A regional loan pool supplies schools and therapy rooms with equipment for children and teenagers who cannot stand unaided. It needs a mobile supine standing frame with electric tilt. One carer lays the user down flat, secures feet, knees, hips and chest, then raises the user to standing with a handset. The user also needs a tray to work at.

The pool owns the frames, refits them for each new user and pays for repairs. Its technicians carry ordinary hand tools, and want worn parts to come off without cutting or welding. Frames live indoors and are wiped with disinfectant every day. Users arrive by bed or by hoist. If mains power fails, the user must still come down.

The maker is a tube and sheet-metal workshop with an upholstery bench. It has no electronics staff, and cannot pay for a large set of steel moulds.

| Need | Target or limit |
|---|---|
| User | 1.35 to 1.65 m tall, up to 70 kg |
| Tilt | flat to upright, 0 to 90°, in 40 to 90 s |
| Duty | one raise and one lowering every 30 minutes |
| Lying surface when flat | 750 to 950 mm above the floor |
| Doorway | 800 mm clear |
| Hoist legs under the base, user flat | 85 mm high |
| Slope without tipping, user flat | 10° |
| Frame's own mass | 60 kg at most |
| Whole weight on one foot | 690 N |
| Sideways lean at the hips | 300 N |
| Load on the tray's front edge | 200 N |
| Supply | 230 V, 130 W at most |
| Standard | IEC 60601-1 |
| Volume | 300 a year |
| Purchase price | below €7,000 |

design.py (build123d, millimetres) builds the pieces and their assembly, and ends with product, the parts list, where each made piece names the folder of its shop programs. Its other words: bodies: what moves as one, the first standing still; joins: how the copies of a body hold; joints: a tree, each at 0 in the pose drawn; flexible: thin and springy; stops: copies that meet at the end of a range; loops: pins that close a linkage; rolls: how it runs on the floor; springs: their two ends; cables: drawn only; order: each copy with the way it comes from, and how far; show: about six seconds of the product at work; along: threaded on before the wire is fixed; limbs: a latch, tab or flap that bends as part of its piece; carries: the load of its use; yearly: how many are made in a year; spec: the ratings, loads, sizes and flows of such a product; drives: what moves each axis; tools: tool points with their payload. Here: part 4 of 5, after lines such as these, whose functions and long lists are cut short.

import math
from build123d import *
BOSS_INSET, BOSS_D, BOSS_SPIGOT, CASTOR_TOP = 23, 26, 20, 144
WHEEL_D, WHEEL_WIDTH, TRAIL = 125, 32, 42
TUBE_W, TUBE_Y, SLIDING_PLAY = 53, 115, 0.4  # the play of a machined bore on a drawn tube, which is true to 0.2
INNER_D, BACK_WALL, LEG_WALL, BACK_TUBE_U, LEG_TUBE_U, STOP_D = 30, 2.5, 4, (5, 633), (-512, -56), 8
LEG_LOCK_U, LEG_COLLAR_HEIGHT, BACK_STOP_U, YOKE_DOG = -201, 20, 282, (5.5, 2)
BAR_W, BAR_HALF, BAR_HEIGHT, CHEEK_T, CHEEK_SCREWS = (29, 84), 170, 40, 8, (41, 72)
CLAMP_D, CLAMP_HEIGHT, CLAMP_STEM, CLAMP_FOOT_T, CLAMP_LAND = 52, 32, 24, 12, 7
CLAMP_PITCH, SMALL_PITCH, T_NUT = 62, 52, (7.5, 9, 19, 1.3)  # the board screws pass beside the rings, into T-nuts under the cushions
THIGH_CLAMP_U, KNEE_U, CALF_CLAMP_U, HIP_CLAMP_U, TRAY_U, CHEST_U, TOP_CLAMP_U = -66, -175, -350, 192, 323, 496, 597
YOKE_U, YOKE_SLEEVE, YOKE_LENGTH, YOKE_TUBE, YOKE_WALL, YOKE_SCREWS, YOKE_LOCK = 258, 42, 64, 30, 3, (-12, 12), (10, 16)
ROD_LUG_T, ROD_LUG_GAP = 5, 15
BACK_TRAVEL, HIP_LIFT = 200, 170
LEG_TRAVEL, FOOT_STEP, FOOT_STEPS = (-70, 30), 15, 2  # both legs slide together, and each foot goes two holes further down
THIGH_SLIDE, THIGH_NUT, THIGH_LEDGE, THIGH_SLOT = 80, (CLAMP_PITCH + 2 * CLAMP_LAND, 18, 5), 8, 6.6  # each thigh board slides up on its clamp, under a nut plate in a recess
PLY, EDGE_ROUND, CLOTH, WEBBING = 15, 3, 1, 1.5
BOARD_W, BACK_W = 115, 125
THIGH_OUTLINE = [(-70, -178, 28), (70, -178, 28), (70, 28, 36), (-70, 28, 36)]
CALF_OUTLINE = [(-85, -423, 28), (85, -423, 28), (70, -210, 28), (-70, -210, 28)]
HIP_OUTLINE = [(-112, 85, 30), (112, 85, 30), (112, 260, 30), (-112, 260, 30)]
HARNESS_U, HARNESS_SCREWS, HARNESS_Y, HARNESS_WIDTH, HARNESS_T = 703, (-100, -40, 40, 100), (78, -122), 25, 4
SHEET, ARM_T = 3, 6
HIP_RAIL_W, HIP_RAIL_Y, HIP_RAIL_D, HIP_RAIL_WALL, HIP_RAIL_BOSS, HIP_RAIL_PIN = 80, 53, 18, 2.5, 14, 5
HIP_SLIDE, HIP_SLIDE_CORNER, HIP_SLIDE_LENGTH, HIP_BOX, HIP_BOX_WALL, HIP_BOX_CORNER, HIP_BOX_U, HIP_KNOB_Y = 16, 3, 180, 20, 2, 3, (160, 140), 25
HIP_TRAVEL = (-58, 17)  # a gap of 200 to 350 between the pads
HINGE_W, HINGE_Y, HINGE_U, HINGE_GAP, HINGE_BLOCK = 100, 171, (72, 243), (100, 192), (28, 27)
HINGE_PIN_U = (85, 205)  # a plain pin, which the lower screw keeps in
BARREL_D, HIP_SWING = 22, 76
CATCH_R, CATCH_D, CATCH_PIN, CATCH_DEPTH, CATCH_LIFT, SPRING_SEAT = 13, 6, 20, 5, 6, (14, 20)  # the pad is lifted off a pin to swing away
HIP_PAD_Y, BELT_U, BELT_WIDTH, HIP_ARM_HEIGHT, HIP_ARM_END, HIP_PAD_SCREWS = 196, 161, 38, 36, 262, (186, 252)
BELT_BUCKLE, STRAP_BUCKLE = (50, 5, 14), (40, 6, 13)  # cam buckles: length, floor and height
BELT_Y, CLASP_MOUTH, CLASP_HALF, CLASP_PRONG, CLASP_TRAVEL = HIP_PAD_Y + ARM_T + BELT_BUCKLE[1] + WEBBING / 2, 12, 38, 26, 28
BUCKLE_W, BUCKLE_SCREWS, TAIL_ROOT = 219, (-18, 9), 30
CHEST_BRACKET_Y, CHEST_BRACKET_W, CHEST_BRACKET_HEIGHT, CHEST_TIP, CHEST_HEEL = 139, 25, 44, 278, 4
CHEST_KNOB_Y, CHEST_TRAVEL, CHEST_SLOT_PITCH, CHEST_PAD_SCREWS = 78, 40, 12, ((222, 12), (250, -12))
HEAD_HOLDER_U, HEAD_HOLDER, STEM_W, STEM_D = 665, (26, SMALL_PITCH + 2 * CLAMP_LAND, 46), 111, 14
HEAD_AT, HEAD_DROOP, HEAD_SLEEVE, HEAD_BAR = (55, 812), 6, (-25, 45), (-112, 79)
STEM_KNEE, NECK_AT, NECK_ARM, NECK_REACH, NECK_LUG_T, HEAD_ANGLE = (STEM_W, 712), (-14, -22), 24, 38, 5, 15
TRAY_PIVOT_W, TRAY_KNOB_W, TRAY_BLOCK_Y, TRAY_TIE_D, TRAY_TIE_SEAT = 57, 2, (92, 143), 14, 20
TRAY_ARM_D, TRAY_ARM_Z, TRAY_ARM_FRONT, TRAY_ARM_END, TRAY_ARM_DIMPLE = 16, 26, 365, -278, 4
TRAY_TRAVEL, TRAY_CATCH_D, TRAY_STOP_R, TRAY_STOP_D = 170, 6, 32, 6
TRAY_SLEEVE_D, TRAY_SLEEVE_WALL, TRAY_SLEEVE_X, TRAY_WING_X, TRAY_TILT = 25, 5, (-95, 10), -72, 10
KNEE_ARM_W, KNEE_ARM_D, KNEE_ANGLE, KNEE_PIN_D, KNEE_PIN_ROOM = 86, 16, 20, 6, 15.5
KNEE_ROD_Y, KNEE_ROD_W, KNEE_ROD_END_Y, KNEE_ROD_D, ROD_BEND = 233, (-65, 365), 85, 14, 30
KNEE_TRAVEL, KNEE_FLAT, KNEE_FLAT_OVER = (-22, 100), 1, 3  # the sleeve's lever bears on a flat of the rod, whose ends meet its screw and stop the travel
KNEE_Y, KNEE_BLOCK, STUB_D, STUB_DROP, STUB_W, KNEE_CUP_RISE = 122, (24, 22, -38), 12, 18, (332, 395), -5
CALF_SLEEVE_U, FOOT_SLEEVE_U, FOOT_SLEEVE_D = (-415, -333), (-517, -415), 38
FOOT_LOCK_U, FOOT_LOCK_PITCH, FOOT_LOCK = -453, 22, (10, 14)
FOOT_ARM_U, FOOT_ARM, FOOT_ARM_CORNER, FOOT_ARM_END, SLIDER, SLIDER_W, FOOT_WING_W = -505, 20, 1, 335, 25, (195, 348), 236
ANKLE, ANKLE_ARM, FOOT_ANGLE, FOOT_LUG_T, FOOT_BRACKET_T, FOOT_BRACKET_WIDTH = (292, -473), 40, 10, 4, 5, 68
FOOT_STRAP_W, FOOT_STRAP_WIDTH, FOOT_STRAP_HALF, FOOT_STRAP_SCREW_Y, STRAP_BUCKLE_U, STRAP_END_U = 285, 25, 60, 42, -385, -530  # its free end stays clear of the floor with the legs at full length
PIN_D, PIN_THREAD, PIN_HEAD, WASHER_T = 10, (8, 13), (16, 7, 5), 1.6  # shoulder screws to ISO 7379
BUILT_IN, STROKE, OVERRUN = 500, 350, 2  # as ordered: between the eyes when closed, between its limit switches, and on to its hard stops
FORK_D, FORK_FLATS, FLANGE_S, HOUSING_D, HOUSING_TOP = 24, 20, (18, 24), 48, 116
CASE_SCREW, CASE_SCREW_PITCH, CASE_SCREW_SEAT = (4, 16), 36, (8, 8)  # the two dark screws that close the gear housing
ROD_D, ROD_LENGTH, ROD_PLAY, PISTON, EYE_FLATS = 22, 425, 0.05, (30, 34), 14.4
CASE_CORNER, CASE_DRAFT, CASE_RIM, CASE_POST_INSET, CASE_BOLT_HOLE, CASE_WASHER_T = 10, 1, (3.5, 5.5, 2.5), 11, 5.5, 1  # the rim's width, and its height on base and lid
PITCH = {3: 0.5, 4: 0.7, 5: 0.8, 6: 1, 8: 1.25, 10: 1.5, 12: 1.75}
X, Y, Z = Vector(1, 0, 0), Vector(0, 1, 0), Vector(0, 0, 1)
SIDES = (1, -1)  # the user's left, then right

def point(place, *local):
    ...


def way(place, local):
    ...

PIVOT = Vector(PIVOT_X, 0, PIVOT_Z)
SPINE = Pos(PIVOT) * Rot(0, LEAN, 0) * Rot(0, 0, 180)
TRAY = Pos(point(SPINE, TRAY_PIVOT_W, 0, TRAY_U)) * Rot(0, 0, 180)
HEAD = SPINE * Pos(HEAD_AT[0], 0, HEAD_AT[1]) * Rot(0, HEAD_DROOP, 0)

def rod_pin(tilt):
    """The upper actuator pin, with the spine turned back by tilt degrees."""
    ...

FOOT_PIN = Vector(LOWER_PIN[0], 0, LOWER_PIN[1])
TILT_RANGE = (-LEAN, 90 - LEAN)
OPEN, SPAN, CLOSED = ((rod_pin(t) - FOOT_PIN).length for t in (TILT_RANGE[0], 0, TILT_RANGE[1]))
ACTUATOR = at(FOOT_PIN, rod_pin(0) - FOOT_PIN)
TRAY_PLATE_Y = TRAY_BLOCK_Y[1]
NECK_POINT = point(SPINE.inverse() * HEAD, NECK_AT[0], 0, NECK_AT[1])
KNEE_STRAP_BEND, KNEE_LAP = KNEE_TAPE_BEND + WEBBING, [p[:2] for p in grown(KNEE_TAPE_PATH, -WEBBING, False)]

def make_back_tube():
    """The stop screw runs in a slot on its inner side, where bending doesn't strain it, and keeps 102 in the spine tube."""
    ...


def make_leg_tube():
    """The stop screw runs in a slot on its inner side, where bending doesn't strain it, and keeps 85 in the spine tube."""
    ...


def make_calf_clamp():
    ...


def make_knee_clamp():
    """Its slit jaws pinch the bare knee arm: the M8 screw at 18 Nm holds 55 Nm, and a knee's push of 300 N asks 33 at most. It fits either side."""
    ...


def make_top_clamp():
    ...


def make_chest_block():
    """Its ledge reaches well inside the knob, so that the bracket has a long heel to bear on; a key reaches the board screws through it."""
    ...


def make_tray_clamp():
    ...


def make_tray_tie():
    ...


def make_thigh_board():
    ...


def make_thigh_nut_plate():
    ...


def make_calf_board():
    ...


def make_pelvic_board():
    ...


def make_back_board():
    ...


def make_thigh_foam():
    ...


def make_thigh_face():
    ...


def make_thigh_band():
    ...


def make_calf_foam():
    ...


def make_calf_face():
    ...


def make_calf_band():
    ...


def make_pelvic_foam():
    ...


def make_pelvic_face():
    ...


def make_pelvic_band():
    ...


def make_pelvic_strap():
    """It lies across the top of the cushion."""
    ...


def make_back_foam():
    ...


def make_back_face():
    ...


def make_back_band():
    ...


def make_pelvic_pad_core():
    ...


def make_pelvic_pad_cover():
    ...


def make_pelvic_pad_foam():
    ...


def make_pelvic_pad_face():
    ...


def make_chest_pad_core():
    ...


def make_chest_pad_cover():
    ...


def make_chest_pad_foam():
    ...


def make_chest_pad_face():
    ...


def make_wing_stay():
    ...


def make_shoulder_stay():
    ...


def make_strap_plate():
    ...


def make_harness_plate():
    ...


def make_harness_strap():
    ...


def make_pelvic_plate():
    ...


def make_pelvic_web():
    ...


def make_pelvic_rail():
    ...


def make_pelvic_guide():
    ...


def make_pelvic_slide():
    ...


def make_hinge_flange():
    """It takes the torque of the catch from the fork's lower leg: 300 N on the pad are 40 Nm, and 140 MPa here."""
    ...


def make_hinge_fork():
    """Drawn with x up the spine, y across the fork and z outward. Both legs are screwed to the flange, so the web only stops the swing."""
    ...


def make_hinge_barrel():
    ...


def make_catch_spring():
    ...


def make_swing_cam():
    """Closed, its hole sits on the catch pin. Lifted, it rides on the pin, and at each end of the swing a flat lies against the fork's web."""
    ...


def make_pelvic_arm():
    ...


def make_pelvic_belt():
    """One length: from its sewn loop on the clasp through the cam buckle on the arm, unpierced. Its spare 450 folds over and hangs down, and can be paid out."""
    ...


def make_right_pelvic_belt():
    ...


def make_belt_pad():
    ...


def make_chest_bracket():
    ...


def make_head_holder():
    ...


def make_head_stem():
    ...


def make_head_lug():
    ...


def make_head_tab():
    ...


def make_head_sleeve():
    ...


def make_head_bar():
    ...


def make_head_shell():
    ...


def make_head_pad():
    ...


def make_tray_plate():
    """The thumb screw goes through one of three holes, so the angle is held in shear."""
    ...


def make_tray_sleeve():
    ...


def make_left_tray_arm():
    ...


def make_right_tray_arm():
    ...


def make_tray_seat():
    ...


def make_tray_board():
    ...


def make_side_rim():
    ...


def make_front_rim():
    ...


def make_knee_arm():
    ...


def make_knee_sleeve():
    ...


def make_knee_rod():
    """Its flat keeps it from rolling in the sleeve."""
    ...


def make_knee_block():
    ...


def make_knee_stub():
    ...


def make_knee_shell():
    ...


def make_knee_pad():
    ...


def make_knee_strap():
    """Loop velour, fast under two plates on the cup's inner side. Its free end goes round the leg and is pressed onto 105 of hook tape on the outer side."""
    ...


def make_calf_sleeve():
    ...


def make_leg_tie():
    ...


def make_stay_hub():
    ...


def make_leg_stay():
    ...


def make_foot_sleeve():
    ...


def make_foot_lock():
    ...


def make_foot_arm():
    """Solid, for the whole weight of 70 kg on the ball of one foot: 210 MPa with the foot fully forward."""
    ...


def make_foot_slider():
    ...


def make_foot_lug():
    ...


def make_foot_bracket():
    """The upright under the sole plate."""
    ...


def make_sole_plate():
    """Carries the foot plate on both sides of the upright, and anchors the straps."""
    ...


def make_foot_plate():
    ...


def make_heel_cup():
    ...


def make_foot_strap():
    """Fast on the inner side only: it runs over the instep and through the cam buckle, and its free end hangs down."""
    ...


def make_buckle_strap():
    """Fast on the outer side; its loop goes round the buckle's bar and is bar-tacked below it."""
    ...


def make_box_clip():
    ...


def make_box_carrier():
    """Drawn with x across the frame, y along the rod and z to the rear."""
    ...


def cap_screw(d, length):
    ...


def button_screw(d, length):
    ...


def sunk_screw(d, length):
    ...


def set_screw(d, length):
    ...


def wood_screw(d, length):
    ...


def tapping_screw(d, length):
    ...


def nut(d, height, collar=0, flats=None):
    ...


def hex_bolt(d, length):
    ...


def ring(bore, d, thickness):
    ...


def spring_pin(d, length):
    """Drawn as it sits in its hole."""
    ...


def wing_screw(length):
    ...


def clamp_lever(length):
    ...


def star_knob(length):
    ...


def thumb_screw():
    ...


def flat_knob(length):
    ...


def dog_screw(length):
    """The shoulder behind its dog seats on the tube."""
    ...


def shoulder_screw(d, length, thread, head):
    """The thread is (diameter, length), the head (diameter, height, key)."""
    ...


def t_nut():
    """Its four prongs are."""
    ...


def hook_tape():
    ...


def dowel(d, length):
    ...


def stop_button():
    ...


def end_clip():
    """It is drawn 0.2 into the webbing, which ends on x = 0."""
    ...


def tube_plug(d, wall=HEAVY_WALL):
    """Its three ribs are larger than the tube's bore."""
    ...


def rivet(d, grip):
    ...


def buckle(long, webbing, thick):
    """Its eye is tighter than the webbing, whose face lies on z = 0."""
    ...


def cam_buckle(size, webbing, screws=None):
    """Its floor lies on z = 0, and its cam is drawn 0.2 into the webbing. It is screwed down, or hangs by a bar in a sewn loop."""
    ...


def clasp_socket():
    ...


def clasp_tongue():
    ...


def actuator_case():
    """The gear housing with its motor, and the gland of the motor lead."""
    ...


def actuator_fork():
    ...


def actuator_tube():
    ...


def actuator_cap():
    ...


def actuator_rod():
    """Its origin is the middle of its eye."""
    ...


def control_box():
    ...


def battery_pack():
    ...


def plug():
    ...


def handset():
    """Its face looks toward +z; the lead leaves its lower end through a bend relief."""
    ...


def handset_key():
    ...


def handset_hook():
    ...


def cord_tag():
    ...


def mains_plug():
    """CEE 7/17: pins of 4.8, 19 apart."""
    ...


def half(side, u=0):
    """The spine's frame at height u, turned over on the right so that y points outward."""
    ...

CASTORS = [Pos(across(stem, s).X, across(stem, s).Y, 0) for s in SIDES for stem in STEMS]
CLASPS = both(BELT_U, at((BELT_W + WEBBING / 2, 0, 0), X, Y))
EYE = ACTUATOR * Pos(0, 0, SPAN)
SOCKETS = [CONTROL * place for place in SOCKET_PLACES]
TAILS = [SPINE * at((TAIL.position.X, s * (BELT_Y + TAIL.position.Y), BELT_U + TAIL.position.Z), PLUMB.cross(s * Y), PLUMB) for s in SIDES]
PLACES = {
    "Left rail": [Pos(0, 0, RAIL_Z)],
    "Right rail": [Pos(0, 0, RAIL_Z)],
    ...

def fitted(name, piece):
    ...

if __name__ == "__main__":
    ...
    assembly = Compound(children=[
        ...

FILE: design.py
        *fitted("Yoke bolt", hex_bolt(8, 20)),  # Yoke bolt
        *fitted("Yoke pin", dog_screw(16)),  # Yoke pin
        *fitted("Yoke weld nut", nut(6, 5, flats=11)),  # Yoke weld nut
        *fitted("Back stop screw", cap_screw(6, 16)),  # Back stop screw
        *fitted("Thigh board", make_thigh_board()),  # Thigh board
        *fitted("Thigh foam", make_thigh_foam()),  # Thigh foam
        *fitted("Thigh band", make_thigh_band()),  # Thigh band
        *fitted("Thigh face", make_thigh_face()),  # Thigh face
        *fitted("Thigh screw", cap_screw(6, 25)),  # Thigh screw
        *fitted("Thigh nut plate", make_thigh_nut_plate()),  # Thigh nut plate
        *fitted("Pelvic plate", make_pelvic_plate()),  # Pelvic plate
        *fitted("Pelvic web", make_pelvic_web()),  # Pelvic web
        *fitted("Pelvic rail", make_pelvic_rail()),  # Pelvic rail
        *fitted("Rail plug", tube_plug(HIP_RAIL_D, HIP_RAIL_WALL)),  # Rail plug
        *fitted("Rail stop pin", spring_pin(HIP_RAIL_PIN, 24)),  # Rail stop pin
        *fitted("Rail knob", star_knob(16)),  # Rail knob
        *fitted("Pelvic guide", make_pelvic_guide()),  # Pelvic guide
        *fitted("Pelvic weld nut", nut(6, 5, flats=11)),  # Pelvic weld nut
        *fitted("Pelvic knob", flat_knob(12)),  # Pelvic knob
        *fitted("Pelvic slide", make_pelvic_slide()),  # Pelvic slide
        *fitted("Hinge flange", make_hinge_flange()),  # Hinge flange
        *fitted("Pelvic board", make_pelvic_board()),  # Pelvic board
        *fitted("Pelvic foam", make_pelvic_foam()),  # Pelvic foam
        *fitted("Pelvic band", make_pelvic_band()),  # Pelvic band
        *fitted("Pelvic face", make_pelvic_face()),  # Pelvic face
        *fitted("Pelvic strap", make_pelvic_strap()),  # Pelvic strap
        *fitted("Pelvic screw", button_screw(6, 16)),  # Pelvic screw
        *fitted("Pelvic T-nut", t_nut()),  # Pelvic T-nut
        *fitted("Hinge fork", make_hinge_fork()),  # Hinge fork
        *fitted("Hinge screw", sunk_screw(6, 35)),  # Hinge screw
        *fitted("Hinge leg screw", sunk_screw(6, 45)),  # Hinge leg screw
        *fitted("Hinge pin", dowel(8, HINGE_PIN_U[1] - HINGE_PIN_U[0])),  # Hinge pin
        *fitted("Catch pin", dowel(CATCH_D, CATCH_PIN)),  # Catch pin
        *fitted("Catch spring", make_catch_spring()),  # Catch spring
        *fitted("Hinge barrel", make_hinge_barrel()),  # Hinge barrel
        *fitted("Swing cam", make_swing_cam()),  # Swing cam
        *fitted("Pelvic arm", make_pelvic_arm()),  # Pelvic arm
        *fitted("Pelvic pad core", make_pelvic_pad_core()),  # Pelvic pad core
        *fitted("Pelvic pad cover", make_pelvic_pad_cover()),  # Pelvic pad cover
        *fitted("Pelvic pad foam", make_pelvic_pad_foam()),  # Pelvic pad foam
        *fitted("Pelvic pad face", make_pelvic_pad_face()),  # Pelvic pad face
        *fitted("Pelvic pad screw", tapping_screw(4.2, 19)),  # Pelvic pad screw
        *fitted("Pelvic belt", make_pelvic_belt()),  # Pelvic belt
        *fitted("Right pelvic belt", make_right_pelvic_belt()),  # Right pelvic belt
        *fitted("Belt pad", make_belt_pad()),  # Belt pad
        *fitted("Tail clip", end_clip()),  # Tail clip
        *fitted("Belt buckle", cam_buckle(BELT_BUCKLE, BELT_WIDTH, BUCKLE_SCREWS)),  # Belt buckle
        *fitted("Buckle screw", sunk_screw(5, 10)),  # Buckle screw
        *fitted("Clasp socket", clasp_socket()),  # Clasp socket
        *fitted("Clasp tongue", clasp_tongue()),  # Clasp tongue
        *fitted("Knee clamp", make_knee_clamp()),  # Knee clamp
        *fitted("Knee clamp screw", set_screw(8, 8)),  # Knee clamp screw
        *fitted("Knee pinch screw", cap_screw(8, 30)),  # Knee pinch screw
        *fitted("Knee arm", make_knee_arm()),  # Knee arm
        *fitted("Knee stop pin", spring_pin(6, 20)),  # Knee stop pin
        *fitted("Knee sleeve", make_knee_sleeve()),  # Knee sleeve
        *fitted("Knee weld nut", nut(6, 5, flats=11)),  # Knee weld nut
        *fitted("Knee sleeve lever", clamp_lever(12)),  # Knee sleeve lever
        *fitted("Knee rod", make_knee_rod()),  # Knee rod
        *fitted("Knee block", make_knee_block()),  # Knee block
        *fitted("Knee block lever", clamp_lever(20)),  # Knee block lever
        *fitted("Stub set screw", set_screw(6, 12)),  # Stub set screw
        *fitted("Knee stub", make_knee_stub()),  # Knee stub
        *fitted("Knee shell", make_knee_shell()),  # Knee shell
        *fitted("Knee pad", make_knee_pad()),  # Knee pad
        *fitted("Knee strap", make_knee_strap()),  # Knee strap
        *fitted("Knee hook tape", hook_tape()),  # Knee hook tape
        *fitted("Knee strap plate", make_strap_plate()),  # Knee strap plate
        *fitted("Knee strap screw", button_screw(4, 8)),  # Knee strap screw
        *fitted("Back tube", make_back_tube()),  # Back tube
        *fitted("Tray clamp", make_tray_clamp()),  # Tray clamp
        *fitted("Tray tie", make_tray_tie()),  # Tray tie
        *fitted("Chest block", make_chest_block()),  # Chest block
        *fitted("Chest guide pin", spring_pin(4, 12)),  # Chest guide pin
        *fitted("Top clamp", make_top_clamp()),  # Top clamp
        *fitted("Tray set screw", set_screw(8, 8)),  # Tray set screw
        *fitted("Back set screw", set_screw(6, 6)),  # Back set screw
        *fitted("Back board", make_back_board()),  # Back board
        *fitted("Back foam", make_back_foam()),  # Back foam
        *fitted("Back band", make_back_band()),  # Back band
        *fitted("Back face", make_back_face()),  # Back face
        *fitted("Back screw", cap_screw(6, 25)),  # Back screw
        *fitted("Back T-nut", t_nut()),  # Back T-nut
        *fitted("Wing stay", make_wing_stay()),  # Wing stay
        *fitted("Shoulder stay", make_shoulder_stay()),  # Shoulder stay
        *fitted("Harness plate", make_harness_plate()),  # Harness plate
        *fitted("Stay screw", wood_screw(4, 14)),  # Stay screw
        *fitted("Harness screw", button_screw(6, 16)),  # Harness screw
        *fitted("Harness strap", make_harness_strap()),  # Harness strap
        *fitted("Harness clamp", make_strap_plate()),  # Harness clamp
        *fitted("Harness clamp screw", button_screw(4, 8)),  # Harness clamp screw
        *fitted("Harness buckle", buckle(24, HARNESS_WIDTH, 5)),  # Harness buckle
        *fitted("Chest bracket", make_chest_bracket()),  # Chest bracket
        *fitted("Chest rivet", rivet(3, ARM_T)),  # Chest rivet
        *fitted("Chest knob", star_knob(16)),  # Chest knob
        *fitted("Chest pad core", make_chest_pad_core()),  # Chest pad core
        *fitted("Chest pad cover", make_chest_pad_cover()),  # Chest pad cover
        *fitted("Chest pad foam", make_chest_pad_foam()),  # Chest pad foam
        *fitted("Chest pad face", make_chest_pad_face()),  # Chest pad face
        *fitted("Chest pad screw", tapping_screw(4.2, 19)),  # Chest pad screw
        *fitted("Head holder", make_head_holder()),  # Head holder
        *fitted("Head wing screw", wing_screw(16)),  # Head wing screw
        *fitted("Head stem", make_head_stem()),  # Head stem
        *fitted("Head lug", make_head_lug()),  # Head lug
        *fitted("Head tab", make_head_tab()),  # Head tab
        *fitted("Neck screw", cap_screw(6, 12)),  # Neck screw
        *fitted("Head sleeve", make_head_sleeve()),  # Head sleeve
        *fitted("Head weld nut", nut(6, 5, flats=11)),  # Head weld nut
        *fitted("Head lever", clamp_lever(12)),  # Head lever
        *fitted("Head bar", make_head_bar()),  # Head bar
        *fitted("Head shell", make_head_shell()),  # Head shell
        *fitted("Head pad", make_head_pad()),  # Head pad
        *fitted("Tray plate", make_tray_plate()),  # Tray plate
        *fitted("Tray pivot screw", shoulder_screw(8, 4, (6, 9), (13, 3.1, 3))),  # Tray pivot screw
        *fitted("Tray stop pin", spring_pin(TRAY_STOP_D, 16)),  # Tray stop pin
        *fitted("Tray thumb screw", thumb_screw()),  # Tray thumb screw
        *fitted("Tray sleeve", make_tray_sleeve()),  # Tray sleeve
        *fitted("Tray weld nut", nut(6, 5, flats=11)),  # Tray weld nut
        *fitted("Tray wing screw", wing_screw(16)),  # Tray wing screw
        *fitted("Left tray arm", make_left_tray_arm()),  # Left tray arm
        *fitted("Right tray arm", make_right_tray_arm()),  # Right tray arm
        *fitted("Tray catch", stop_button()),  # Tray catch
        *fitted("Tray seat", make_tray_seat()),  # Tray seat
        *fitted("Tray lever", clamp_lever(16)),  # Tray lever
        *fitted("Tray board", make_tray_board()),  # Tray board
        *fitted("Tray screw", sunk_screw(5, 20)),  # Tray screw
        *fitted("Side rim", make_side_rim()),  # Side rim
        *fitted("Front rim", make_front_rim()),  # Front rim
        *fitted("Leg tube", make_leg_tube()),  # Leg tube
        *fitted("Leg stop screw", button_screw(8, 16)),  # Leg stop screw
        *fitted("Leg plug", tube_plug(INNER_D, LEG_WALL)),  # Leg plug
        *fitted("Calf sleeve", make_calf_sleeve()),  # Calf sleeve
        *fitted("Calf clamp", make_calf_clamp()),  # Calf clamp
        *fitted("Leg tie", make_leg_tie()),  # Leg tie
        *fitted("Tie set screw", set_screw(6, 8)),  # Tie set screw
        *fitted("Stay hub", make_stay_hub()),  # Stay hub
        *fitted("Leg stay", make_leg_stay()),  # Leg stay
        *fitted("Stay knob", star_knob(16)),  # Stay knob
        *fitted("Calf board", make_calf_board()),  # Calf board
        *fitted("Calf foam", make_calf_foam()),  # Calf foam
        *fitted("Calf band", make_calf_band()),  # Calf band
        *fitted("Calf face", make_calf_face()),  # Calf face
        *fitted("Calf screw", cap_screw(6, 25)),  # Calf screw
        *fitted("Calf T-nut", t_nut()),  # Calf T-nut
        *fitted("Foot sleeve", make_foot_sleeve()),  # Foot sleeve
        *fitted("Foot lock", make_foot_lock()),  # Foot lock
        *fitted("Foot lock bolt", hex_bolt(6, 16)),  # Foot lock bolt
        *fitted("Foot index bolt", hex_bolt(6, 20)),  # Foot index bolt
        *fitted("Foot arm", make_foot_arm()),  # Foot arm
        *fitted("Foot slider", make_foot_slider()),  # Foot slider
        *fitted("Weld nut", nut(6, 5, flats=11)),  # Weld nut
        *fitted("Foot wing screw", wing_screw(16)),  # Foot wing screw
        *fitted("Foot lug", make_foot_lug()),  # Foot lug
        *fitted("Foot bracket", make_foot_bracket()),  # Foot bracket
        *fitted("Sole plate", make_sole_plate()),  # Sole plate
        *fitted("Ankle washer", ring(8.4, 16, WASHER_T)),  # Ankle washer
        *fitted("Ankle screw", cap_screw(8, 25)),  # Ankle screw
        *fitted("Ankle nut", nut(8, 6.8, 2.4)),  # Ankle nut
        *fitted("Foot plate", make_foot_plate()),  # Foot plate
        *fitted("Heel cup", make_heel_cup()),  # Heel cup
        *fitted("Foot screw", sunk_screw(5, 25)),  # Foot screw
        *fitted("Foot strap", make_foot_strap()),  # Foot strap
        *fitted("Buckle strap", make_buckle_strap()),  # Buckle strap
        *fitted("Strap plate", make_strap_plate()),  # Strap plate
        *fitted("Strap screw", button_screw(4, 8)),  # Strap screw
        *fitted("Strap buckle", cam_buckle(STRAP_BUCKLE, FOOT_STRAP_WIDTH)),  # Strap buckle
        *fitted("Lower pin", shoulder_screw(PIN_D, FORK_FLATS, PIN_THREAD, PIN_HEAD)),  # Lower pin
        *fitted("Lower pin washer", ring(8.4, 16, WASHER_T)),  # Lower pin washer
        *fitted("Lower pin nut", nut(8, 6.8, 2.4)),  # Lower pin nut
        *fitted("Upper pin", shoulder_screw(PIN_D, ROD_LUG_GAP + 2 * ROD_LUG_T, PIN_THREAD, PIN_HEAD)),  # Upper pin
        *fitted("Upper pin washer", ring(8.4, 16, WASHER_T)),  # Upper pin washer
        *fitted("Upper pin nut", nut(8, 6.8, 2.4)),  # Upper pin nut
        *fitted("Actuator case", actuator_case()),  # Actuator case
        *fitted("Actuator fork", actuator_fork()),  # Actuator fork
        *fitted("Actuator tube", actuator_tube()),  # Actuator tube
        *fitted("Actuator cap", actuator_cap()),  # Actuator cap
        *fitted("Actuator screw", cap_screw(*CASE_SCREW)),  # Actuator screw
        *fitted("Actuator rod", actuator_rod()),  # Actuator rod
        *fitted("Box clip", make_box_clip()),  # Box clip
        *fitted("Clip screw", button_screw(4, 10)),  # Clip screw
        *fitted("Box carrier", make_box_carrier()),  # Box carrier
        *fitted("Control box", control_box()),  # Control box
        *fitted("Control washer", ring(5.3, 10, CASE_WASHER_T)),  # Control washer
        *fitted("Control bolt", cap_screw(5, 110)),  # Control bolt
        *fitted("Plug", plug()),  # Plug
        *fitted("Battery pack", battery_pack()),  # Battery pack
        *fitted("Battery bolt", cap_screw(5, 120)),  # Battery bolt
        *fitted("Handset", handset()),  # Handset
        *fitted("Handset key", handset_key()),  # Handset key
        *fitted("Handset hook", handset_hook()),  # Handset hook
        *fitted("Mains plug", mains_plug()),  # Mains plug
        *fitted("Cord tag", cord_tag()),  # Cord tag
    ])


# ---- The product
STEEL, STRONG_STEEL, STAINLESS, SPRING_STEEL = "mild steel S235", "structural steel S355", "stainless steel 304", "stainless spring steel 301"
ALUMINIUM, EXTRUDED, PLYWOOD, BEECH, FOAM, FABRIC = "aluminium 6061-T6", "aluminium 6063-T6", "plywood", "beech", "foam", "fabric"
PP, NYLON, ACETAL, CASE_PLASTIC = "PP", "PA12", "acetal (POM)", "PC-ABS V0"
YELLOW, BLACK, GRAPHITE, BLACKENED, BLACK_ANODISED = "#f0a500 paint", "#17181a paint", "#3c4047 paint", "blackened steel", "#1c1d20 anodised aluminium"
BRIGHT, SILVER, CHROME, ZINC, BRASS = "stainless steel", "aluminium", "chrome", "zinc steel", "bronze"
LACQUERED, RAW_FOAM, RED_CLOTH, GREY_CLOTH, BLACK_SOFT = "#d8893a varnished beech", "#d9d4c0 foam", "#d8391c fabric", "#9a97a3 fabric", "#18181b fabric"
PALE, BLACK_PLASTIC, CASTOR_GREY, LIGHT_GREY = "#dcdcd6 plastic", "#161618 plastic", "#8f969e plastic", "#d2d3cf paint"


def thread(male, d, z0, z1):
    return {"male": male, "d": d, "pitch": PITCH[d], "from": [0, 0, z0], "to": [0, 0, z1]}


TEE_NUT = {"bought": "four-prong T-nut M6 x 9", "material": "steel DC01", "finish": ZINC, "grams": 4, "threads": [thread(False, 6, -T_NUT[1], T_NUT[3])]}
ACTUATOR_UNIT = (f"medical linear actuator to IEC 60601-1, 24 V DC 5 A at 10% duty, 3000 N push and pull, holding a pull of 4200 N at rest, 5.8 mm/s, stroke {STROKE}, {BUILT_IN} between eyes of {PIN_D} when closed, "
                 "self-locking worm drive, with safety nut, limit switches and lead, IP54")
CONTROL_UNIT = "medical actuator control box to IEC 60601-1, class II, 230 V AC 130 W to 24 V DC, one channel, with fuse, charger, cut-off at 7.5 A, battery alarm and emergency lowering, IP54"
BATTERY_UNIT = "battery pack 24 V 1.2 Ah for the control box, two sealed lead-acid batteries, with fuse, vent and lead"
HANDSET_UNIT = "medical handset for the control box, two hold-to-run keys, with hook and coiled lead, IP54"
ACTUATOR_FIXED, HANDSET_PARTS = "Actuator case, Actuator fork, Actuator tube, Actuator cap, Actuator screw", "Handset, Handset key, Handset hook"


def xyz(v):
    return [round(c, 4) for c in v]


def copies(names, side=0):
    """The copies of the pieces named; with a side, those of that side only."""
    found = []
    for name in names.split(", "):
        if name[-1].isdigit():
            found.append(name)
            continue
        every = [f"{name}-{k + 1}" for k in range(len(PLACES[name]))]
        found += every if not side else every[: len(every) // 2] if side > 0 else every[len(every) // 2 :]
    return found


def place_of(copy):
    name, _, number = copy.rpartition("-")
    return PLACES[name][int(number) - 1]


def join(kind, first, second):
    """Joins two lists of copies; the shorter list is shared out evenly over the longer."""
    a, b = copies(first), copies(second)
    n = max(len(a), len(b))
    return [[a[k * len(a) // n], b[k * len(b) // n], kind] for k in range(n)]


def put(names, direction=None, travel=40, side=0):
    """One step a copy, each coming from a direction in its own frame."""
    return [{"put": [c], "from": xyz(way(place_of(c), direction)), "travel": travel} if direction is not None else {"put": [c]} for c in copies(names, side)]


def group(name, steps, direction, travel):
    return [{"group": name, "steps": steps}, {"put": [f"@{name}"], "from": xyz(direction), "travel": travel}]


def wrapped(names, side=0):
    return [{"put": [c], "in_place": "threaded"} for c in copies(names, side)]


def upholstered(name, side=0):
    """A board, covered on the bench."""
    return put(f"{name} board", side=side) + put("Thigh nut plate" if name == "Thigh" else f"{name} T-nut", Z, 12, side) + put(f"{name} foam", Z, 60, side) + put(f"{name} band", Z, 60, side) + put(f"{name} face", Z, 60, side)


def padded(name, side):
    return put(f"{name} core", side=side) + put(f"{name} foam", Z, 30, side) + put(f"{name} cover", Z, 40, side) + put(f"{name} face", Z, 30, side)


def joint(name, kind, on, moves, place, origin, axis, travel=None, **more):
    made = {"name": name, "type": kind, "on": on, "moves": moves, "at": xyz(point(place, Vector(origin))), "axis": xyz(way(place, axis)), **more}
    return {**made, "range": [round(v, 2) for v in travel]} if travel else made


FORWARD, UPWARD, LEFTWARD, ALONG_ROD = way(SPINE, X), way(SPINE, Z), way(SPINE, Y), way(ACTUATOR, Z)
HANDS, BELT_NAMES = {1: "left", -1: "right"}, {1: "Pelvic belt", -1: "Right pelvic belt"}
BOTH_BELTS = ", ".join(BELT_NAMES.values())
CORNERS = ["left front", "left rear", "right front", "right rear"]
CUSHIONS, PADS = ("Thigh", "Calf", "Pelvic", "Back"), ("Pelvic pad", "Chest pad")

SWING = [math.degrees(math.atan2((rod_pin(t) - FOOT_PIN).X, (rod_pin(t) - FOOT_PIN).Z) - math.atan2(ALONG_ROD.X, ALONG_ROD.Z)) for t in range(TILT_RANGE[0], TILT_RANGE[1] + 1)]


def one(name, side, k=0):
    return copies(name, side)[k]


def unlatched(hand):
    return {f"{hand} belt tail": 90, "belt clasp": CLASP_TRAVEL, f"{hand} pelvic swing.slide": CATCH_LIFT}


BODIES = {
    "base": copies("Left rail"),
    "spine": copies("Pivot bar, Pivot cheek, Pivot bush, Cheek screw, Spine tube, Spine collar, Spine set screw, Leg collar, Leg stop screw, Lock screw-1, Lock screw-3, Yoke sleeve, Yoke tube, Rod lug, Yoke lock, Yoke bolt, Yoke pin, Yoke weld nut, Back stop screw, Upper pin, Upper pin washer, Upper pin nut"),
    "pelvic clamps": copies("Pelvic clamp, Pelvic set screw, Rail knob"),
    "pelvis": copies("Pelvic plate, Pelvic web, Pelvic rail, Rail plug, Rail stop pin, Pelvic guide, Pelvic weld nut, Pelvic knob, Pelvic board, Pelvic foam, Pelvic band, Pelvic face, Pelvic strap, Pelvic screw, Pelvic T-nut"),
    "clasp tongue": copies("Clasp tongue"),
    "back": copies("Back tube, Tray clamp, Tray tie, Chest block, Chest guide pin, Chest knob, Top clamp, Tray set screw, Back set screw, Back board, Back foam, Back band, Back face, Back screw, Back T-nut, Wing stay, Shoulder stay, Harness plate, Stay screw, Harness screw, Harness strap, Harness clamp, Harness clamp screw, Harness buckle, Head holder, Head wing screw, Tray pivot screw, Tray stop pin") + copies(HANDSET_PARTS),
    "head stem": copies("Head stem, Head lug"),
    "head bracket": copies("Head tab, Neck screw, Head sleeve, Head weld nut, Head lever"),
    "headrest": copies("Head bar, Head shell, Head pad"),
    "tray brackets": copies("Tray plate, Tray sleeve, Tray weld nut, Tray wing screw"),
    "tray": copies("Left tray arm, Right tray arm, Tray catch, Tray seat, Tray lever, Tray board, Tray screw, Side rim, Front rim"),
    "legs": copies("Leg tube, Leg plug, Calf sleeve, Calf clamp, Lock screw-2, Lock screw-4, Leg tie, Tie set screw, Stay hub, Leg stay, Stay knob, Calf board, Calf foam, Calf band, Calf face, Calf screw, Calf T-nut"),
    "actuator": copies(ACTUATOR_FIXED) + copies("Lower pin, Lower pin washer, Lower pin nut, Cord tag, Box clip, Clip screw, Box carrier, Control box, Control washer, Control bolt, Plug, Battery pack, Battery bolt"),
    "rod": copies("Actuator rod"),
    **{f"{HANDS[s]} {body}": copies(names, s) for s in SIDES for body, names in {
        "chest pad": "Chest bracket, Chest rivet, Chest pad core, Chest pad cover, Chest pad foam, Chest pad face, Chest pad screw",
        "tray index": "Tray thumb screw",
        "thigh clamp": "Board clamp, Thigh set screw, Thigh screw, Thigh nut plate",
        "thigh board": "Thigh board, Thigh foam, Thigh band, Thigh face",
        "knee clamp": "Knee clamp, Knee clamp screw, Knee pinch screw",
        "pelvic slide": "Pelvic slide, Hinge flange, Hinge fork, Hinge screw, Hinge leg screw, Hinge pin, Catch pin, Catch spring",
        "pelvic pad": "Hinge barrel, Swing cam, Pelvic arm, Pelvic pad core, Pelvic pad cover, Pelvic pad foam, Pelvic pad face, Pelvic pad screw, Tail clip, Belt pad, Belt buckle, Buckle screw",
        "knee arm": "Knee arm, Knee stop pin, Knee sleeve, Knee weld nut, Knee sleeve lever",
        "knee rod": "Knee rod",
        "knee cup": "Knee block, Knee block lever, Stub set screw, Knee stub, Knee shell, Knee pad, Knee hook tape, Knee strap, Knee strap plate, Knee strap screw",
        "foot arm": "Foot sleeve, Foot lock, Foot lock bolt, Foot arm",
        "foot index": "Foot index bolt",
        "foot slider": "Foot slider, Weld nut, Foot wing screw, Foot lug",
        "foot": "Foot bracket, Sole plate, Ankle washer, Ankle screw, Ankle nut, Foot plate, Heel cup, Foot screw, Foot strap, Buckle strap, Strap plate, Strap screw, Strap buckle"}.items()},
    **{f"{corner} castor": [f"Castor fork-{k + 1}"] for k, corner in enumerate(CORNERS)},
    **{f"{corner} wheel": [f"Castor wheel-{k + 1}", f"Castor tyre-{k + 1}"] for k, corner in enumerate(CORNERS)},
}
BODIES["left pelvic pad"] += copies("Pelvic belt, Clasp socket")
BODIES["right pelvic pad"] += copies("Right pelvic belt")

THIGH_RISE = (CALF_OUTLINE[2][1] - THIGH_OUTLINE[0][1], -BAR_HEIGHT / 2 - THIGH_CLAMP_U - CLAMP_HEIGHT / 2)
KNEE_RISE = THIGH_CLAMP_U + THIGH_RISE[1] - CLAMP_HEIGHT - KNEE_U
INDEX_OUT, FOOT_INDEX_OUT = 17 * 360, 20 * 360
FOOT_OFF = LEG_TUBE_U[0] - FOOT_SLEEVE_U[1] + 7  # below its last hole a foot pulls off its leg
TAILS_UP = {f"{hand} belt tail": 90 for hand in HANDS.values()}
HIP_RISE = (THIGH_OUTLINE[2][1] - HIP_OUTLINE[0][1], YOKE_U - YOKE_LENGTH / 2 - HIP_CLAMP_U - CLAMP_HEIGHT / 2)
HEAD_IN = HEAD_SLEEVE[1] - HEAD_BAR[1]
SELF_LOCKING = copies("Actuator tube, Actuator rod")

JOINTS = [
    joint("tilt", "hinge", "base", "spine", Pos(PIVOT), (0, 0, 0), Y, TILT_RANGE, holds_by=SELF_LOCKING),
    joint("actuator swing", "hinge", "base", "actuator", ACTUATOR, (0, 0, 0), Y, (min(SWING), max(SWING))),
    joint("stroke", "slide", "actuator", "rod", EYE, (0, 0, -ROD_LENGTH), Z, (CLOSED - SPAN, OPEN - SPAN), holds_by=SELF_LOCKING),
    joint("back height", "slide", "spine", "back", SPINE, (TUBE_W, 0, YOKE_U), Z, (0, BACK_TRAVEL), holds_by=["Yoke bolt-1", "Back tube-1"]),
    joint("leg length", "slide", "spine", "legs", SPINE, (TUBE_W, 0, LEG_LOCK_U), Z, LEG_TRAVEL, holds_by=["Lock screw-1", "Leg tube-1"]),
    joint("pelvic height", "slide", "spine", "pelvic clamps", SPINE, (TUBE_W, 0, HIP_CLAMP_U), Z, HIP_RISE, holds_by=["Pelvic set screw-1", "Spine tube-1"], after=TAILS_UP),
    joint("pelvic lift", "slide", "pelvic clamps", "pelvis", SPINE, (HIP_RAIL_W, 0, HIP_CLAMP_U), Z, (0, HIP_LIFT), holds_by=["Rail knob-1", "Pelvic rail-1"], after={"back height": BACK_TRAVEL, **TAILS_UP}),
    joint("belt clasp", "slide", "right pelvic pad", "clasp tongue", CLASPS[1], (CLASP_HALF - 10, 0, 0), X, (0, CLASP_TRAVEL), holds_by=["Clasp tongue-1", "Clasp socket-1"]),
    joint("head height", "slide", "back", "head stem", SPINE, (STEM_W, 0, HEAD_HOLDER_U), Z, (-10, 50), comes_out=True, holds_by=["Head wing screw-1", "Head stem-1"]),
    joint("head angle", "hinge", "head stem", "head bracket", SPINE, NECK_POINT, Y, (-HEAD_ANGLE, HEAD_ANGLE), holds_by=["Neck screw-2", "Head lug-1"], after={"head height": 50}),
    joint("head depth", "slide", "head bracket", "headrest", HEAD, (0, 0, 0), X, (HEAD_IN, 80), comes_out=True, holds_by=["Head lever-1", "Head bar-1"]),
    joint("tray angle", "hinge", "back", "tray brackets", TRAY, (0, 0, 0), Y, (-TRAY_TILT, TRAY_TILT), holds_by=["Tray thumb screw-1", "Tray plate-1"], after={"tray depth": 40, **{f"{hand} tray index": INDEX_OUT for hand in HANDS.values()}}),
    joint("tray depth", "slide", "tray brackets", "tray", TRAY, (0, 0, TRAY_ARM_Z), X, (0, TRAY_TRAVEL), holds_by=["Tray wing screw-1", "Left tray arm-1"]),
    *(j for s, hand in HANDS.items() for j in (
        joint(f"{hand} chest width", "slide", "back", f"{hand} chest pad", half(s, CHEST_U), (CHEST_BRACKET_W, CHEST_KNOB_Y, 0), Y, (0, CHEST_TRAVEL), holds_by=[one("Chest knob", s), one("Chest bracket", s)]),
        joint(f"{hand} pelvic width", "slide", "pelvis", f"{hand} pelvic slide", place_of(one("Pelvic slide", s)), (0, 0, HIP_KNOB_Y), Z, HIP_TRAVEL, comes_out=True, holds_by=[one("Pelvic knob", s), one("Pelvic slide", s)], after={**unlatched(hand), f"{hand} pelvic swing.turn": s * HIP_SWING}),
        joint(f"{hand} pelvic swing", "turn-slide", f"{hand} pelvic slide", f"{hand} pelvic pad", SPINE, (HINGE_W, s * HINGE_Y, BELT_U), Z,
              range={"slide": [0, CATCH_LIFT], "turn": sorted((0, s * HIP_SWING))}, holds_by=[one("Catch pin", s), one("Swing cam", s)], after=unlatched(hand)),
        joint(f"{hand} tray index", "screw", "back", f"{hand} tray index", half(s, TRAY_U), (TRAY_KNOB_W, TRAY_PLATE_Y, 0), Y, (0, INDEX_OUT), pitch=PITCH[6], comes_out=True),
        joint(f"{hand} thigh height", "slide", "spine", f"{hand} thigh clamp", SPINE, (TUBE_W, s * TUBE_Y, THIGH_CLAMP_U), Z, THIGH_RISE, holds_by=[one("Thigh set screw", s), one("Spine tube", s)]),
        joint(f"{hand} thigh slide", "slide", f"{hand} thigh clamp", f"{hand} thigh board", SPINE, (BOARD_W, s * TUBE_Y, THIGH_CLAMP_U), Z, (0, THIGH_SLIDE), holds_by=[one("Thigh nut plate", s), one("Thigh board", s)], after={"back height": BACK_TRAVEL, "pelvic lift": HIP_LIFT, **TAILS_UP}),
        joint(f"{hand} knee height", "slide", "spine", f"{hand} knee clamp", SPINE, (TUBE_W, s * TUBE_Y, KNEE_U), Z, (0, KNEE_RISE), holds_by=[one("Knee clamp screw", s), one("Spine tube", s)], after={f"{hand} belt tail": 90, f"{hand} thigh height": THIGH_RISE[1]}),
        joint(f"{hand} knee angle", "hinge", f"{hand} knee clamp", f"{hand} knee arm", SPINE, (KNEE_ARM_W, s * TUBE_Y, KNEE_U), Y, (-KNEE_ANGLE, KNEE_ANGLE), holds_by=[one("Knee clamp", s), one("Knee arm", s)], after={f"{hand} belt tail": 90, f"{hand} knee height": KNEE_RISE - THIGH_RISE[1]}),
        joint(f"{hand} knee depth", "slide", f"{hand} knee arm", f"{hand} knee rod", half(s, KNEE_U), (KNEE_ARM_W, KNEE_ROD_Y, 0), X, KNEE_TRAVEL, holds_by=[one("Knee sleeve lever", s), one("Knee rod", s)]),
        joint(f"{hand} knee width", "slide", f"{hand} knee rod", f"{hand} knee cup", half(s, KNEE_U), (KNEE_ROD_W[1], KNEE_Y, 0), -Y, (KNEE_Y + KNEE_LAP[0][1] + WEBBING / 2 + KNEE_ROD_D / 2 - KNEE_ROD_Y, 25), comes_out=True, holds_by=[one("Knee block lever", s), one("Knee rod", s)]),
        joint(f"{hand} foot height", "slide", "legs", f"{hand} foot arm", SPINE, (TUBE_W, s * TUBE_Y, FOOT_LOCK_U), Z, (FOOT_OFF, 0), comes_out=True, holds_by=[one("Foot lock bolt", s), one("Leg tube", s)], after={f"{hand} foot index": FOOT_INDEX_OUT}),
        joint(f"{hand} foot index", "screw", f"{hand} foot arm", f"{hand} foot index", place_of(one("Foot index bolt", s)), (0, 0, 0), Z, (0, FOOT_INDEX_OUT), pitch=PITCH[6], comes_out=True),
        joint(f"{hand} foot depth", "slide", f"{hand} foot arm", f"{hand} foot slider", SPINE, (FOOT_WING_W, s * TUBE_Y, FOOT_ARM_U), X, (-30, 80), comes_out=True, holds_by=[one("Foot wing screw", s), one("Foot arm", s)]),
        joint(f"{hand} foot angle", "hinge", f"{hand} foot slider", f"{hand} foot", SPINE, (ANKLE[0], s * TUBE_Y - SLIDER / 2, ANKLE[1]), Y, (-FOOT_ANGLE, FOOT_ANGLE), holds_by=[one("Ankle screw", s, 1), one("Foot lug", s)]))),
    *(j for corner, castor in zip(CORNERS, CASTORS) for j in (
        joint(f"{corner} swivel", "hinge", "base", f"{corner} castor", castor, (0, 0, CASTOR_TOP - 15), Z),
        joint(f"{corner} wheel", "hinge", f"{corner} castor", f"{corner} wheel", castor, (TRAIL, 0, WHEEL_D / 2), Y))),
]

# The belts' spare ends are lifted out of the way while a support is set.
LIMBS = [{"name": f"{hand} belt tail", "of": f"{BELT_NAMES[s]}-1", "box": [[0, -10, min(-s * TAIL_ROOT, -s * 500)], [BUCKLE_W, 70, max(-s * TAIL_ROOT, -s * 500)]],
          "at": xyz(point(tail, TAIL_ROOT, 0, 0)), "axis": xyz(way(tail, Z)), "range": [0, 90], "with": [one("Tail clip", s)]} for (s, hand), tail in zip(HANDS.items(), TAILS)]
STOPS = [
    {"joint": "back height", "at": 0, "between": ["Tray clamp-1", "Spine tube-1"]},
    {"joint": "back height", "at": BACK_TRAVEL, "between": ["Back tube-1", "Back stop screw-1"]},
    *({"joint": "leg length", "at": end, "between": ["Leg tube-1", "Leg stop screw-1"]} for end in LEG_TRAVEL),
    {"joint": "pelvic height", "at": HIP_RISE[0], "between": ["Pelvic board-1", "Thigh board-1"]},
    {"joint": "pelvic height", "at": HIP_RISE[1], "between": ["Pelvic clamp-1", "Yoke sleeve-1"]},
    {"joint": "pelvic lift", "at": 0, "between": ["Pelvic web-1", "Pelvic clamp-1"]},
    {"joint": "pelvic lift", "at": HIP_LIFT, "between": ["Rail stop pin-1", "Pelvic clamp-1"]},
    *({"joint": "belt clasp", "at": end, "between": ["Clasp tongue-1", other]} for end, other in ((0, "Clasp socket-1"), (CLASP_TRAVEL, "Belt pad-2"))),
    {"joint": "tray depth", "at": 0, "between": ["Tray board-1", "Back face-1"]},
    {"joint": "tray depth", "at": TRAY_TRAVEL, "between": ["Tray catch-1", "Tray sleeve-1"]},
    *({"joint": "head angle", "at": s * HEAD_ANGLE, "between": ["Neck screw-2", "Head lug-1"]} for s in SIDES),
    {"joint": "head depth", "at": HEAD_IN, "between": ["Head shell-1", "Head sleeve-1"]},
    *({"joint": "tray angle", "at": s * TRAY_TILT, "between": ["Tray plate-1", "Tray stop pin-1"]} for s in SIDES),
    *(stop for s, hand in HANDS.items() for stop in (
        *({"joint": f"{hand} chest width", "at": end, "between": [one("Chest bracket", s), one("Chest guide pin", s)]} for end in (0, CHEST_TRAVEL)),
        *({"joint": f"{hand} pelvic swing.turn", "at": end, "between": [one("Swing cam", s), one("Hinge fork", s)]} for end in (0, s * HIP_SWING)),
        *({"joint": f"{hand} pelvic swing.slide", "at": end, "between": [one(name, s), one("Hinge fork", s)]} for end, name in ((0, "Swing cam"), (CATCH_LIFT, "Hinge barrel"))),
        *({"joint": f"{hand} thigh height", "at": end, "between": between} for end, between in zip(THIGH_RISE, ([one("Thigh board", s), one("Calf board", s)], [one("Board clamp", s), "Pivot bar-1"]))),
        *({"joint": f"{hand} thigh slide", "at": end, "between": [one("Thigh board", s), one("Thigh screw", s)]} for end in (0, THIGH_SLIDE)),
        *({"joint": f"{hand} knee height", "at": end, "between": [one("Knee clamp", s), one(name, s)]} for end, name in ((0, "Leg collar"), (KNEE_RISE, "Board clamp"))),
        {"joint": f"{hand} pelvic width", "at": HIP_TRAVEL[0], "between": [one("Hinge flange", s), one("Pelvic guide", s)]},
        *({"joint": f"{hand} knee angle", "at": end * KNEE_ANGLE, "between": [one("Knee stop pin", s), one("Knee clamp", s)]} for end in SIDES),
        *({"joint": f"{hand} knee depth", "at": end, "between": [one("Knee sleeve lever", s), one("Knee rod", s)]} for end in KNEE_TRAVEL),
        {"joint": f"{hand} foot height", "at": 0, "between": [one("Foot sleeve", s), one("Calf sleeve", s)]},
        *({"joint": f"{hand} foot angle", "at": end * FOOT_ANGLE, "between": [one("Ankle screw", s, 1), one("Foot lug", s)]} for end in SIDES))),
]

JOINS = [
    # MIG fillets; TIG on the stainless pieces
    *(j for a, b in [
        ("Middle tube", "Left rail, Right rail"), ("Front cross tube", "Left rail, Right rail"), ("Rear cross tube", "Left rail, Right rail"), ("Keel tube", "Middle tube, Rear cross tube"),
        ("Post", "Middle tube"), ("Left brace, Right brace", "Post"), ("Left brace, Right brace", "Left rail, Right rail"), ("Post cap", "Post"), ("Pivot sleeve", "Post"), ("Tie sleeve", "Post"), ("Castor boss", "Left rail, Right rail"),
        ("Actuator lug", "Actuator saddle"), ("Yoke tube", "Yoke sleeve"), ("Yoke lock", "Yoke sleeve"), ("Rod lug", "Yoke tube"), ("Pelvic arm", "Hinge barrel"), ("Knee arm", "Knee sleeve"), ("Knee stub", "Knee shell"),
        ("Head stem", "Head lug"), ("Head tab", "Head sleeve"), ("Head bar", "Head shell"), ("Tray plate", "Tray sleeve"), ("Leg stay", "Stay hub"), ("Foot arm", "Foot sleeve"), ("Foot lock", "Foot sleeve"), ("Foot lug", "Foot slider"), ("Weld nut", "Foot slider"),
        ("Pelvic guide", "Pelvic plate"), ("Pelvic web", "Pelvic plate"), ("Pelvic rail", "Pelvic web"), ("Foot bracket", "Sole plate"), ("Pelvic slide", "Hinge flange"), ("Swing cam", "Hinge barrel"), ("Spine collar", "Spine tube"),
        ("Yoke weld nut", "Yoke sleeve"), ("Pelvic weld nut", "Pelvic guide"), ("Knee weld nut", "Knee sleeve"), ("Tray weld nut", "Tray sleeve"), ("Head weld nut", "Head sleeve")] for j in join("weld", a, b)),
    *(j for a, b in [
        ("Tube plug", "Left rail, Right rail"), ("Leg plug", "Leg tube"), ("Rail plug", "Pelvic rail"), ("Pivot bush", "Pivot cheek"), ("Knee stop pin", "Knee arm"), ("Chest guide pin", "Chest block"),
        ("Rail stop pin", "Pelvic rail"), ("Catch pin", "Hinge fork"), ("Tray stop pin", "Tray clamp"), ("Tray catch", "Left tray arm, Right tray arm"), *((f"{c} T-nut", f"{c} board") for c in CUSHIONS if c != "Thigh"),
        ("Plug", "Control box")] for j in join("press", a, b)),
    # contact adhesive, and wood glue for the rims
    *(j for a, b in [
        *((f"{c} foam", f"{c} board") for c in CUSHIONS), *((f"{c} band", f"{c} foam") for c in CUSHIONS), *((f"{p} foam", f"{p} core") for p in PADS), *((f"{p} cover", f"{p} core") for p in PADS),
        ("Knee pad", "Knee shell"), ("Knee hook tape", "Knee shell"), ("Head pad", "Head shell"), ("Side rim, Front rim", "Tray board"), ("Belt pad", BOTH_BELTS)] for j in join("glue", a, b)),
    *(j for a, b in [
        *((f"{c} face", f"{c} band") for c in CUSHIONS), *((f"{p} face", f"{p} cover") for p in PADS), ("Pelvic strap", "Pelvic band"), ("Pelvic belt", "Clasp socket"), ("Buckle strap", "Strap buckle")] for j in join("sew", a, b)),
    # the harness straps are looped through their buckles and hold by friction
    *join("press", "Harness buckle", "Harness strap"),
    *join("clamp", "Belt buckle", BOTH_BELTS), *join("clamp", "Strap buckle", "Foot strap"), *join("clamp", "Tail clip", BOTH_BELTS), *join("clamp", "Box clip", "Actuator tube"),
    *join("snap", "Handset hook", "Tray tie"),
]

BASE_ORDER = [
    *put("Middle tube"), *put("Keel tube", (1, -0.8, 0), 30), *put("Rear cross tube", Z, 40), *put("Right rail", Y, 60), *put("Front cross tube", -Z, 30), *put("Left rail", -Y, 60),
    *put("Left brace, Right brace", Z, 80), *put("Post", Z, 40), *put("Pivot sleeve, Tie sleeve", Z, 60), *put("Post cap", Z, 10), *put("Castor boss", -Z, 30),
    *put("Tube plug", Z, 20), *put("Post tie", X, 40), *put("Tie bolt", Z, 70),
    *group("actuator bracket", put("Actuator saddle") + put("Actuator lug", Y, 10), Z, 40), *put("Saddle bolt", Z, 50), *put("Saddle nut", Z, 15),
    *({"put": copies(f"Castor stem-{k}, Castor fork-{k}, Castor wheel-{k}, Castor tyre-{k}"), "from": [0, 0, -1], "travel": 30} for k in range(1, 5)),
]

SPINE_ORDER = [
    *put("Pivot bar"), *(step for s in SIDES for step in group(f"{HANDS[s]} spine tube", put("Spine tube", side=s) + put("Spine collar", Z, 280, s), UPWARD, 230)), *put("Spine set screw", Z, 20),
    *(step for s in SIDES for step in (
        *group(f"{HANDS[s]} cheek", put("Pivot cheek", side=s) + put("Pivot bush", -Z, 15, s), LEFTWARD * s, 20), *put("Cheek screw", Z, 30, s),
        *put("Board clamp", -s * Z, 170, s), *put("Pelvic clamp", s * Z, 140, s), *put("Knee clamp", -Z, 60, s), *put("Leg collar", -s * Z, 30, s),
        *group(f"{HANDS[s]} knee arm", put("Knee arm", side=s) + put("Knee sleeve", X, 15, s) + put("Knee weld nut", Z, 10, s), LEFTWARD * s, 50), *put("Knee stop pin", Z, 25, s), *put("Knee pinch screw", Z, 35, s),
        *group(f"{HANDS[s]} thigh board", upholstered("Thigh", s), FORWARD, 30))),
    *put("Thigh set screw, Pelvic set screw, Knee clamp screw", Z, 15), *put("Thigh screw", Z, 30),
    *group("yoke", put("Yoke tube") + put("Rod lug-1", -Z, 130) + put("Rod lug-2", Z, 130) + put("Yoke sleeve", Y, 30) + put("Yoke lock-1, Yoke lock-3", -X, 10) + put("Yoke lock-2, Yoke lock-4", X, 10) + put("Yoke weld nut", Z, 10), UPWARD, 90),
    *put("Yoke pin", Z, 20), *put("Back tube", Z, 410), *put("Yoke bolt, Back stop screw", Z, 22), *put("Leg tube", -Z, 170), *put("Leg plug", Z, 15), *put("Lock screw-1, Lock screw-3, Leg stop screw", Z, 20),
    *group("pelvic frame", put("Pelvic plate") + put("Pelvic guide", -X, 10) + put("Pelvic web, Pelvic rail", -X, 10) + put("Rail plug", Z, 15) + put("Pelvic weld nut", Z, 10) + put("Pelvic knob", Z, 15)
           + group("pelvic board", upholstered("Pelvic") + put("Pelvic strap", Y, 60), FORWARD, 30) + put("Pelvic screw", Z, 20), UPWARD, 320),
    *(step for s in SIDES for step in put("Rail stop pin", -s * Z, 25, s)), *put("Rail knob", Z, 20),
    *group("tray clamps", put("Tray tie") + put("Tray clamp", Y, 30) + put("Tray stop pin", Z, 15), UPWARD, 340),
    *(step for s in SIDES for step in group(f"{HANDS[s]} chest block", put("Chest block", side=s) + put("Chest guide pin", Z, 15, s), UPWARD, 170)),
    *put("Top clamp", Z, 50), *put("Tray set screw, Back set screw", Z, 15), *put("Calf sleeve", -Z, 190),
    *group("calf clamps", put("Leg tie") + group("leg stays", put("Stay hub") + put("Leg stay-1", Y, 10) + put("Leg stay-2", -Y, 10), LEFTWARD, 170)
           + [step for s in SIDES for step in group(f"{HANDS[s]} calf clamp", upholstered("Calf", s) + put("Calf clamp", -X, 10, s) + put("Calf screw", Z, 30, s), LEFTWARD * s, 30)]
           + put("Tie set screw", Z, 12) + put("Stay knob", Z, 20), -UPWARD, 320),
    *put("Lock screw-2, Lock screw-4", Z, 15),
    *(step for s in SIDES for step in group(f"{HANDS[s]} foot arm", put("Foot sleeve", side=s) + put("Foot arm", Z, 20, s) + put("Foot lock", -X, 10, s), -UPWARD, 110)), *put("Foot lock bolt, Foot index bolt", Z, 25),
]

BOX_ORDER = [*put("Box carrier"), *put("Control box", -Z, 20), *put("Control washer", Z, 10), *put("Control bolt", Z, 115), *put("Battery pack", -Z, 80), *put("Battery bolt", Z, 125)]

SUPPORT_ORDER = [
    *(step for s in SIDES for step in group(f"{HANDS[s]} pelvic slide", put("Pelvic slide", side=s) + put("Hinge flange", Z, 10, s), LEFTWARD * s, 200)),
    *(step for s in SIDES for step in group(f"{HANDS[s]} hinge fork", put("Hinge fork", side=s) + put("Catch pin", -Z, 40, s), LEFTWARD * s, 40)), *put("Hinge screw", Z, 40),
    *group("back board", upholstered("Back") + put("Wing stay, Shoulder stay, Harness plate", Z, 10) + put("Stay screw, Harness screw", Z, 20) + put("Head holder", -X, 10) + put("Back screw-9, Back screw-10", Z, 30), FORWARD, 40),
    *({"put": [c], "path": [xyz(-FORWARD * 27), xyz(UPWARD * 40)]} for c in copies("Back screw")[:8]),
    *put("Harness strap", (-1, 0.6, 0), 30), *put("Harness clamp", Z, 10), *put("Harness clamp screw", Z, 10), *put("Harness buckle", X, 30),
    *(step for s, hand in HANDS.items() for step in (
        {"group": f"{hand} pelvic pad", "steps": padded("Pelvic pad", s) + group(f"{hand} pelvic arm", put("Hinge barrel", side=s) + put("Pelvic arm", (1, 0.6, 0), 10, s) + put("Swing cam", -s * Z, 10, s), LEFTWARD * s, 60)
               + put("Pelvic pad screw", Z, 25, s) + put("Belt buckle, Buckle screw", Z, 20, s) + put("Catch spring", Z, 30, s)},
        {"put": [f"@{hand} pelvic pad"], "path": [xyz(UPWARD * (CATCH_LIFT - 0.5)), xyz(LEFTWARD * s * 60)]},
        *put("Hinge pin", -Z, 135, s), *put("Hinge leg screw", Z, 50, s), *put("Clasp socket" if s > 0 else "Clasp tongue", X, 30), *wrapped(BELT_NAMES[s]), *put("Belt pad", (-1, -0.5, 0), 20, s),
        *group(f"{hand} chest bracket", put("Chest bracket", side=s) + put("Chest rivet", Z, 10, s), -FORWARD, 280), *put("Chest knob", Z, 20, s), *group(f"{hand} chest pad", padded("Chest pad", s), FORWARD, 100), *put("Chest pad screw", Z, 22, s),
        *group(f"{hand} foot", put("Foot slider", side=s) + put("Foot lug", Z, 10, s) + put("Weld nut", Z, 10, s)
               + group(f"{hand} foot plate", put("Sole plate", side=s) + put("Foot bracket", -Y, 10, s) + put("Foot plate", s * Z, 10, s) + put("Heel cup", Z, 10, s) + put("Foot screw", Z, 30, s), UPWARD, 30)
               + put("Ankle washer", Z, 10, s) + put("Ankle screw", Z, 29, s) + put("Ankle nut", Z, 18, s)
               + wrapped("Buckle strap", s) + put("Strap buckle", Z, 20, s) + wrapped("Foot strap", s) + put("Strap plate", Z, 10, s) + put("Strap screw", Z, 10, s), FORWARD, 160), *put("Foot wing screw", Z, 15, s),
        *group(f"{hand} knee support", put("Knee rod", side=s)
               + group(f"{hand} knee cup", put("Knee shell", side=s) + put("Knee stub", Z, 10, s) + put("Knee pad", -X, 80, s) + put("Knee hook tape", X + Y, 20, s) + wrapped("Knee strap", s) + put("Knee strap plate, Knee strap screw", Z, 10, s) + put("Knee block", X, 50, s) + put("Stub set screw", Z, 15, s), LEFTWARD * -s, 60)
               + put("Knee block lever", Z, 20, s), FORWARD, 220), *put("Knee sleeve lever", Z, 15, s),
        *put("Tail clip", X, 20, s),
        *group(f"{hand} tray bracket", put("Tray plate", side=s) + put("Tray sleeve", -s * Y, 10, s) + put("Tray weld nut", Z, 10, s), LEFTWARD * s, 20), *put("Tray pivot screw", Z, 15, s), *put("Tray thumb screw", Z, 20, s))),
    *group("head stem", put("Head stem") + put("Head lug", -X, 10), UPWARD, 130), *put("Head wing screw", Z, 15),
    *group("head bracket", put("Head sleeve") + put("Head tab", -Y, 10) + put("Head weld nut", Z, 10), UPWARD, 60), *put("Neck screw", Z, 15),
    *group("headrest", put("Head shell") + put("Head bar", -Z, 10) + put("Head pad", X, 150), way(HEAD, X), 150), *put("Head lever", Z, 15),
    *group("tray", put("Tray board") + put("Side rim, Front rim", Y, 10) + put("Tray seat", -Y, 10) + put("Tray screw", Z, 25) + put("Left tray arm", Y, 70) + put("Right tray arm", -Y, 70) + put("Tray lever", Z, 20), -X, 480), *put("Tray wing screw, Tray catch", Z, 15),
]

ORDER = [
    *BASE_ORDER,
    *group("spine", SPINE_ORDER, FORWARD, 80), *put("Pivot journal", Z, 15), *put("Pivot washer", Z, 10), *put("Pivot bolt", Z, 85), *put("Pivot nut", Z, 20),
    {"put": copies(ACTUATOR_FIXED) + copies("Actuator rod"), "path": [xyz(way(ACTUATOR, X) * 40 + ALONG_ROD * 20), [120, 0, 0]]},
    *put("Lower pin, Upper pin", Z, 45), *put("Lower pin washer, Upper pin washer, Lower pin nut, Upper pin nut", Z, 18),
    *group("control unit", BOX_ORDER, way(ACTUATOR, X), 120), *put("Box clip", -Y, 45), *put("Clip screw", Z, 12), *put("Plug", Z, 15),
    *SUPPORT_ORDER,
    {"put": copies(HANDSET_PARTS), "from": [0, 0, 1], "travel": 18},
    *put("Mains plug", -Z, 20), *wrapped("Cord tag"), *put("Cable clip, Cable clip screw", Z, 15),
]


def lead(d, finish, *runs):
    """A cable through runs of (body, place, points in that place); it heads for its next point from the one before."""
    stops = [(body, point(place, Vector(p))) for body, place, points in runs for p in points]
    heading = lambda k: ((stops[k][1] - stops[max(k - 1, 0)][1]).normalized() if k else Vector()) + ((stops[k + 1][1] - stops[k][1]).normalized() if k + 1 < len(stops) else Vector())
    return {"d": d, "finish": finish, "through": [[body, xyz(p), xyz(heading(k).normalized())] for k, (body, p) in enumerate(stops)]}


def coiled(points, radius, pitch):
    """The points of a spiral cord that hangs along the points given."""
    path = Edge.make_spline([Vector(p) for p in points])
    count, side, turns = round(4 * path.length / pitch), Y, []
    for k in range(count + 1):
        along = path % (k / count)
        side = (side - along * side.dot(along)).normalized()
        turns.append(path @ (k / count) + (side, along.cross(side), -side, side.cross(along))[k % 4] * radius * min(1, k / 2, (count - k) / 2))
    return turns


def plugged(k, *distances):
    """A run into the tail of a plug."""
    return "actuator", SOCKETS[k], [(0, 0, 24 + z) for z in distances]


FLOOR, CORD = Pos(), "#e4e4de plastic"
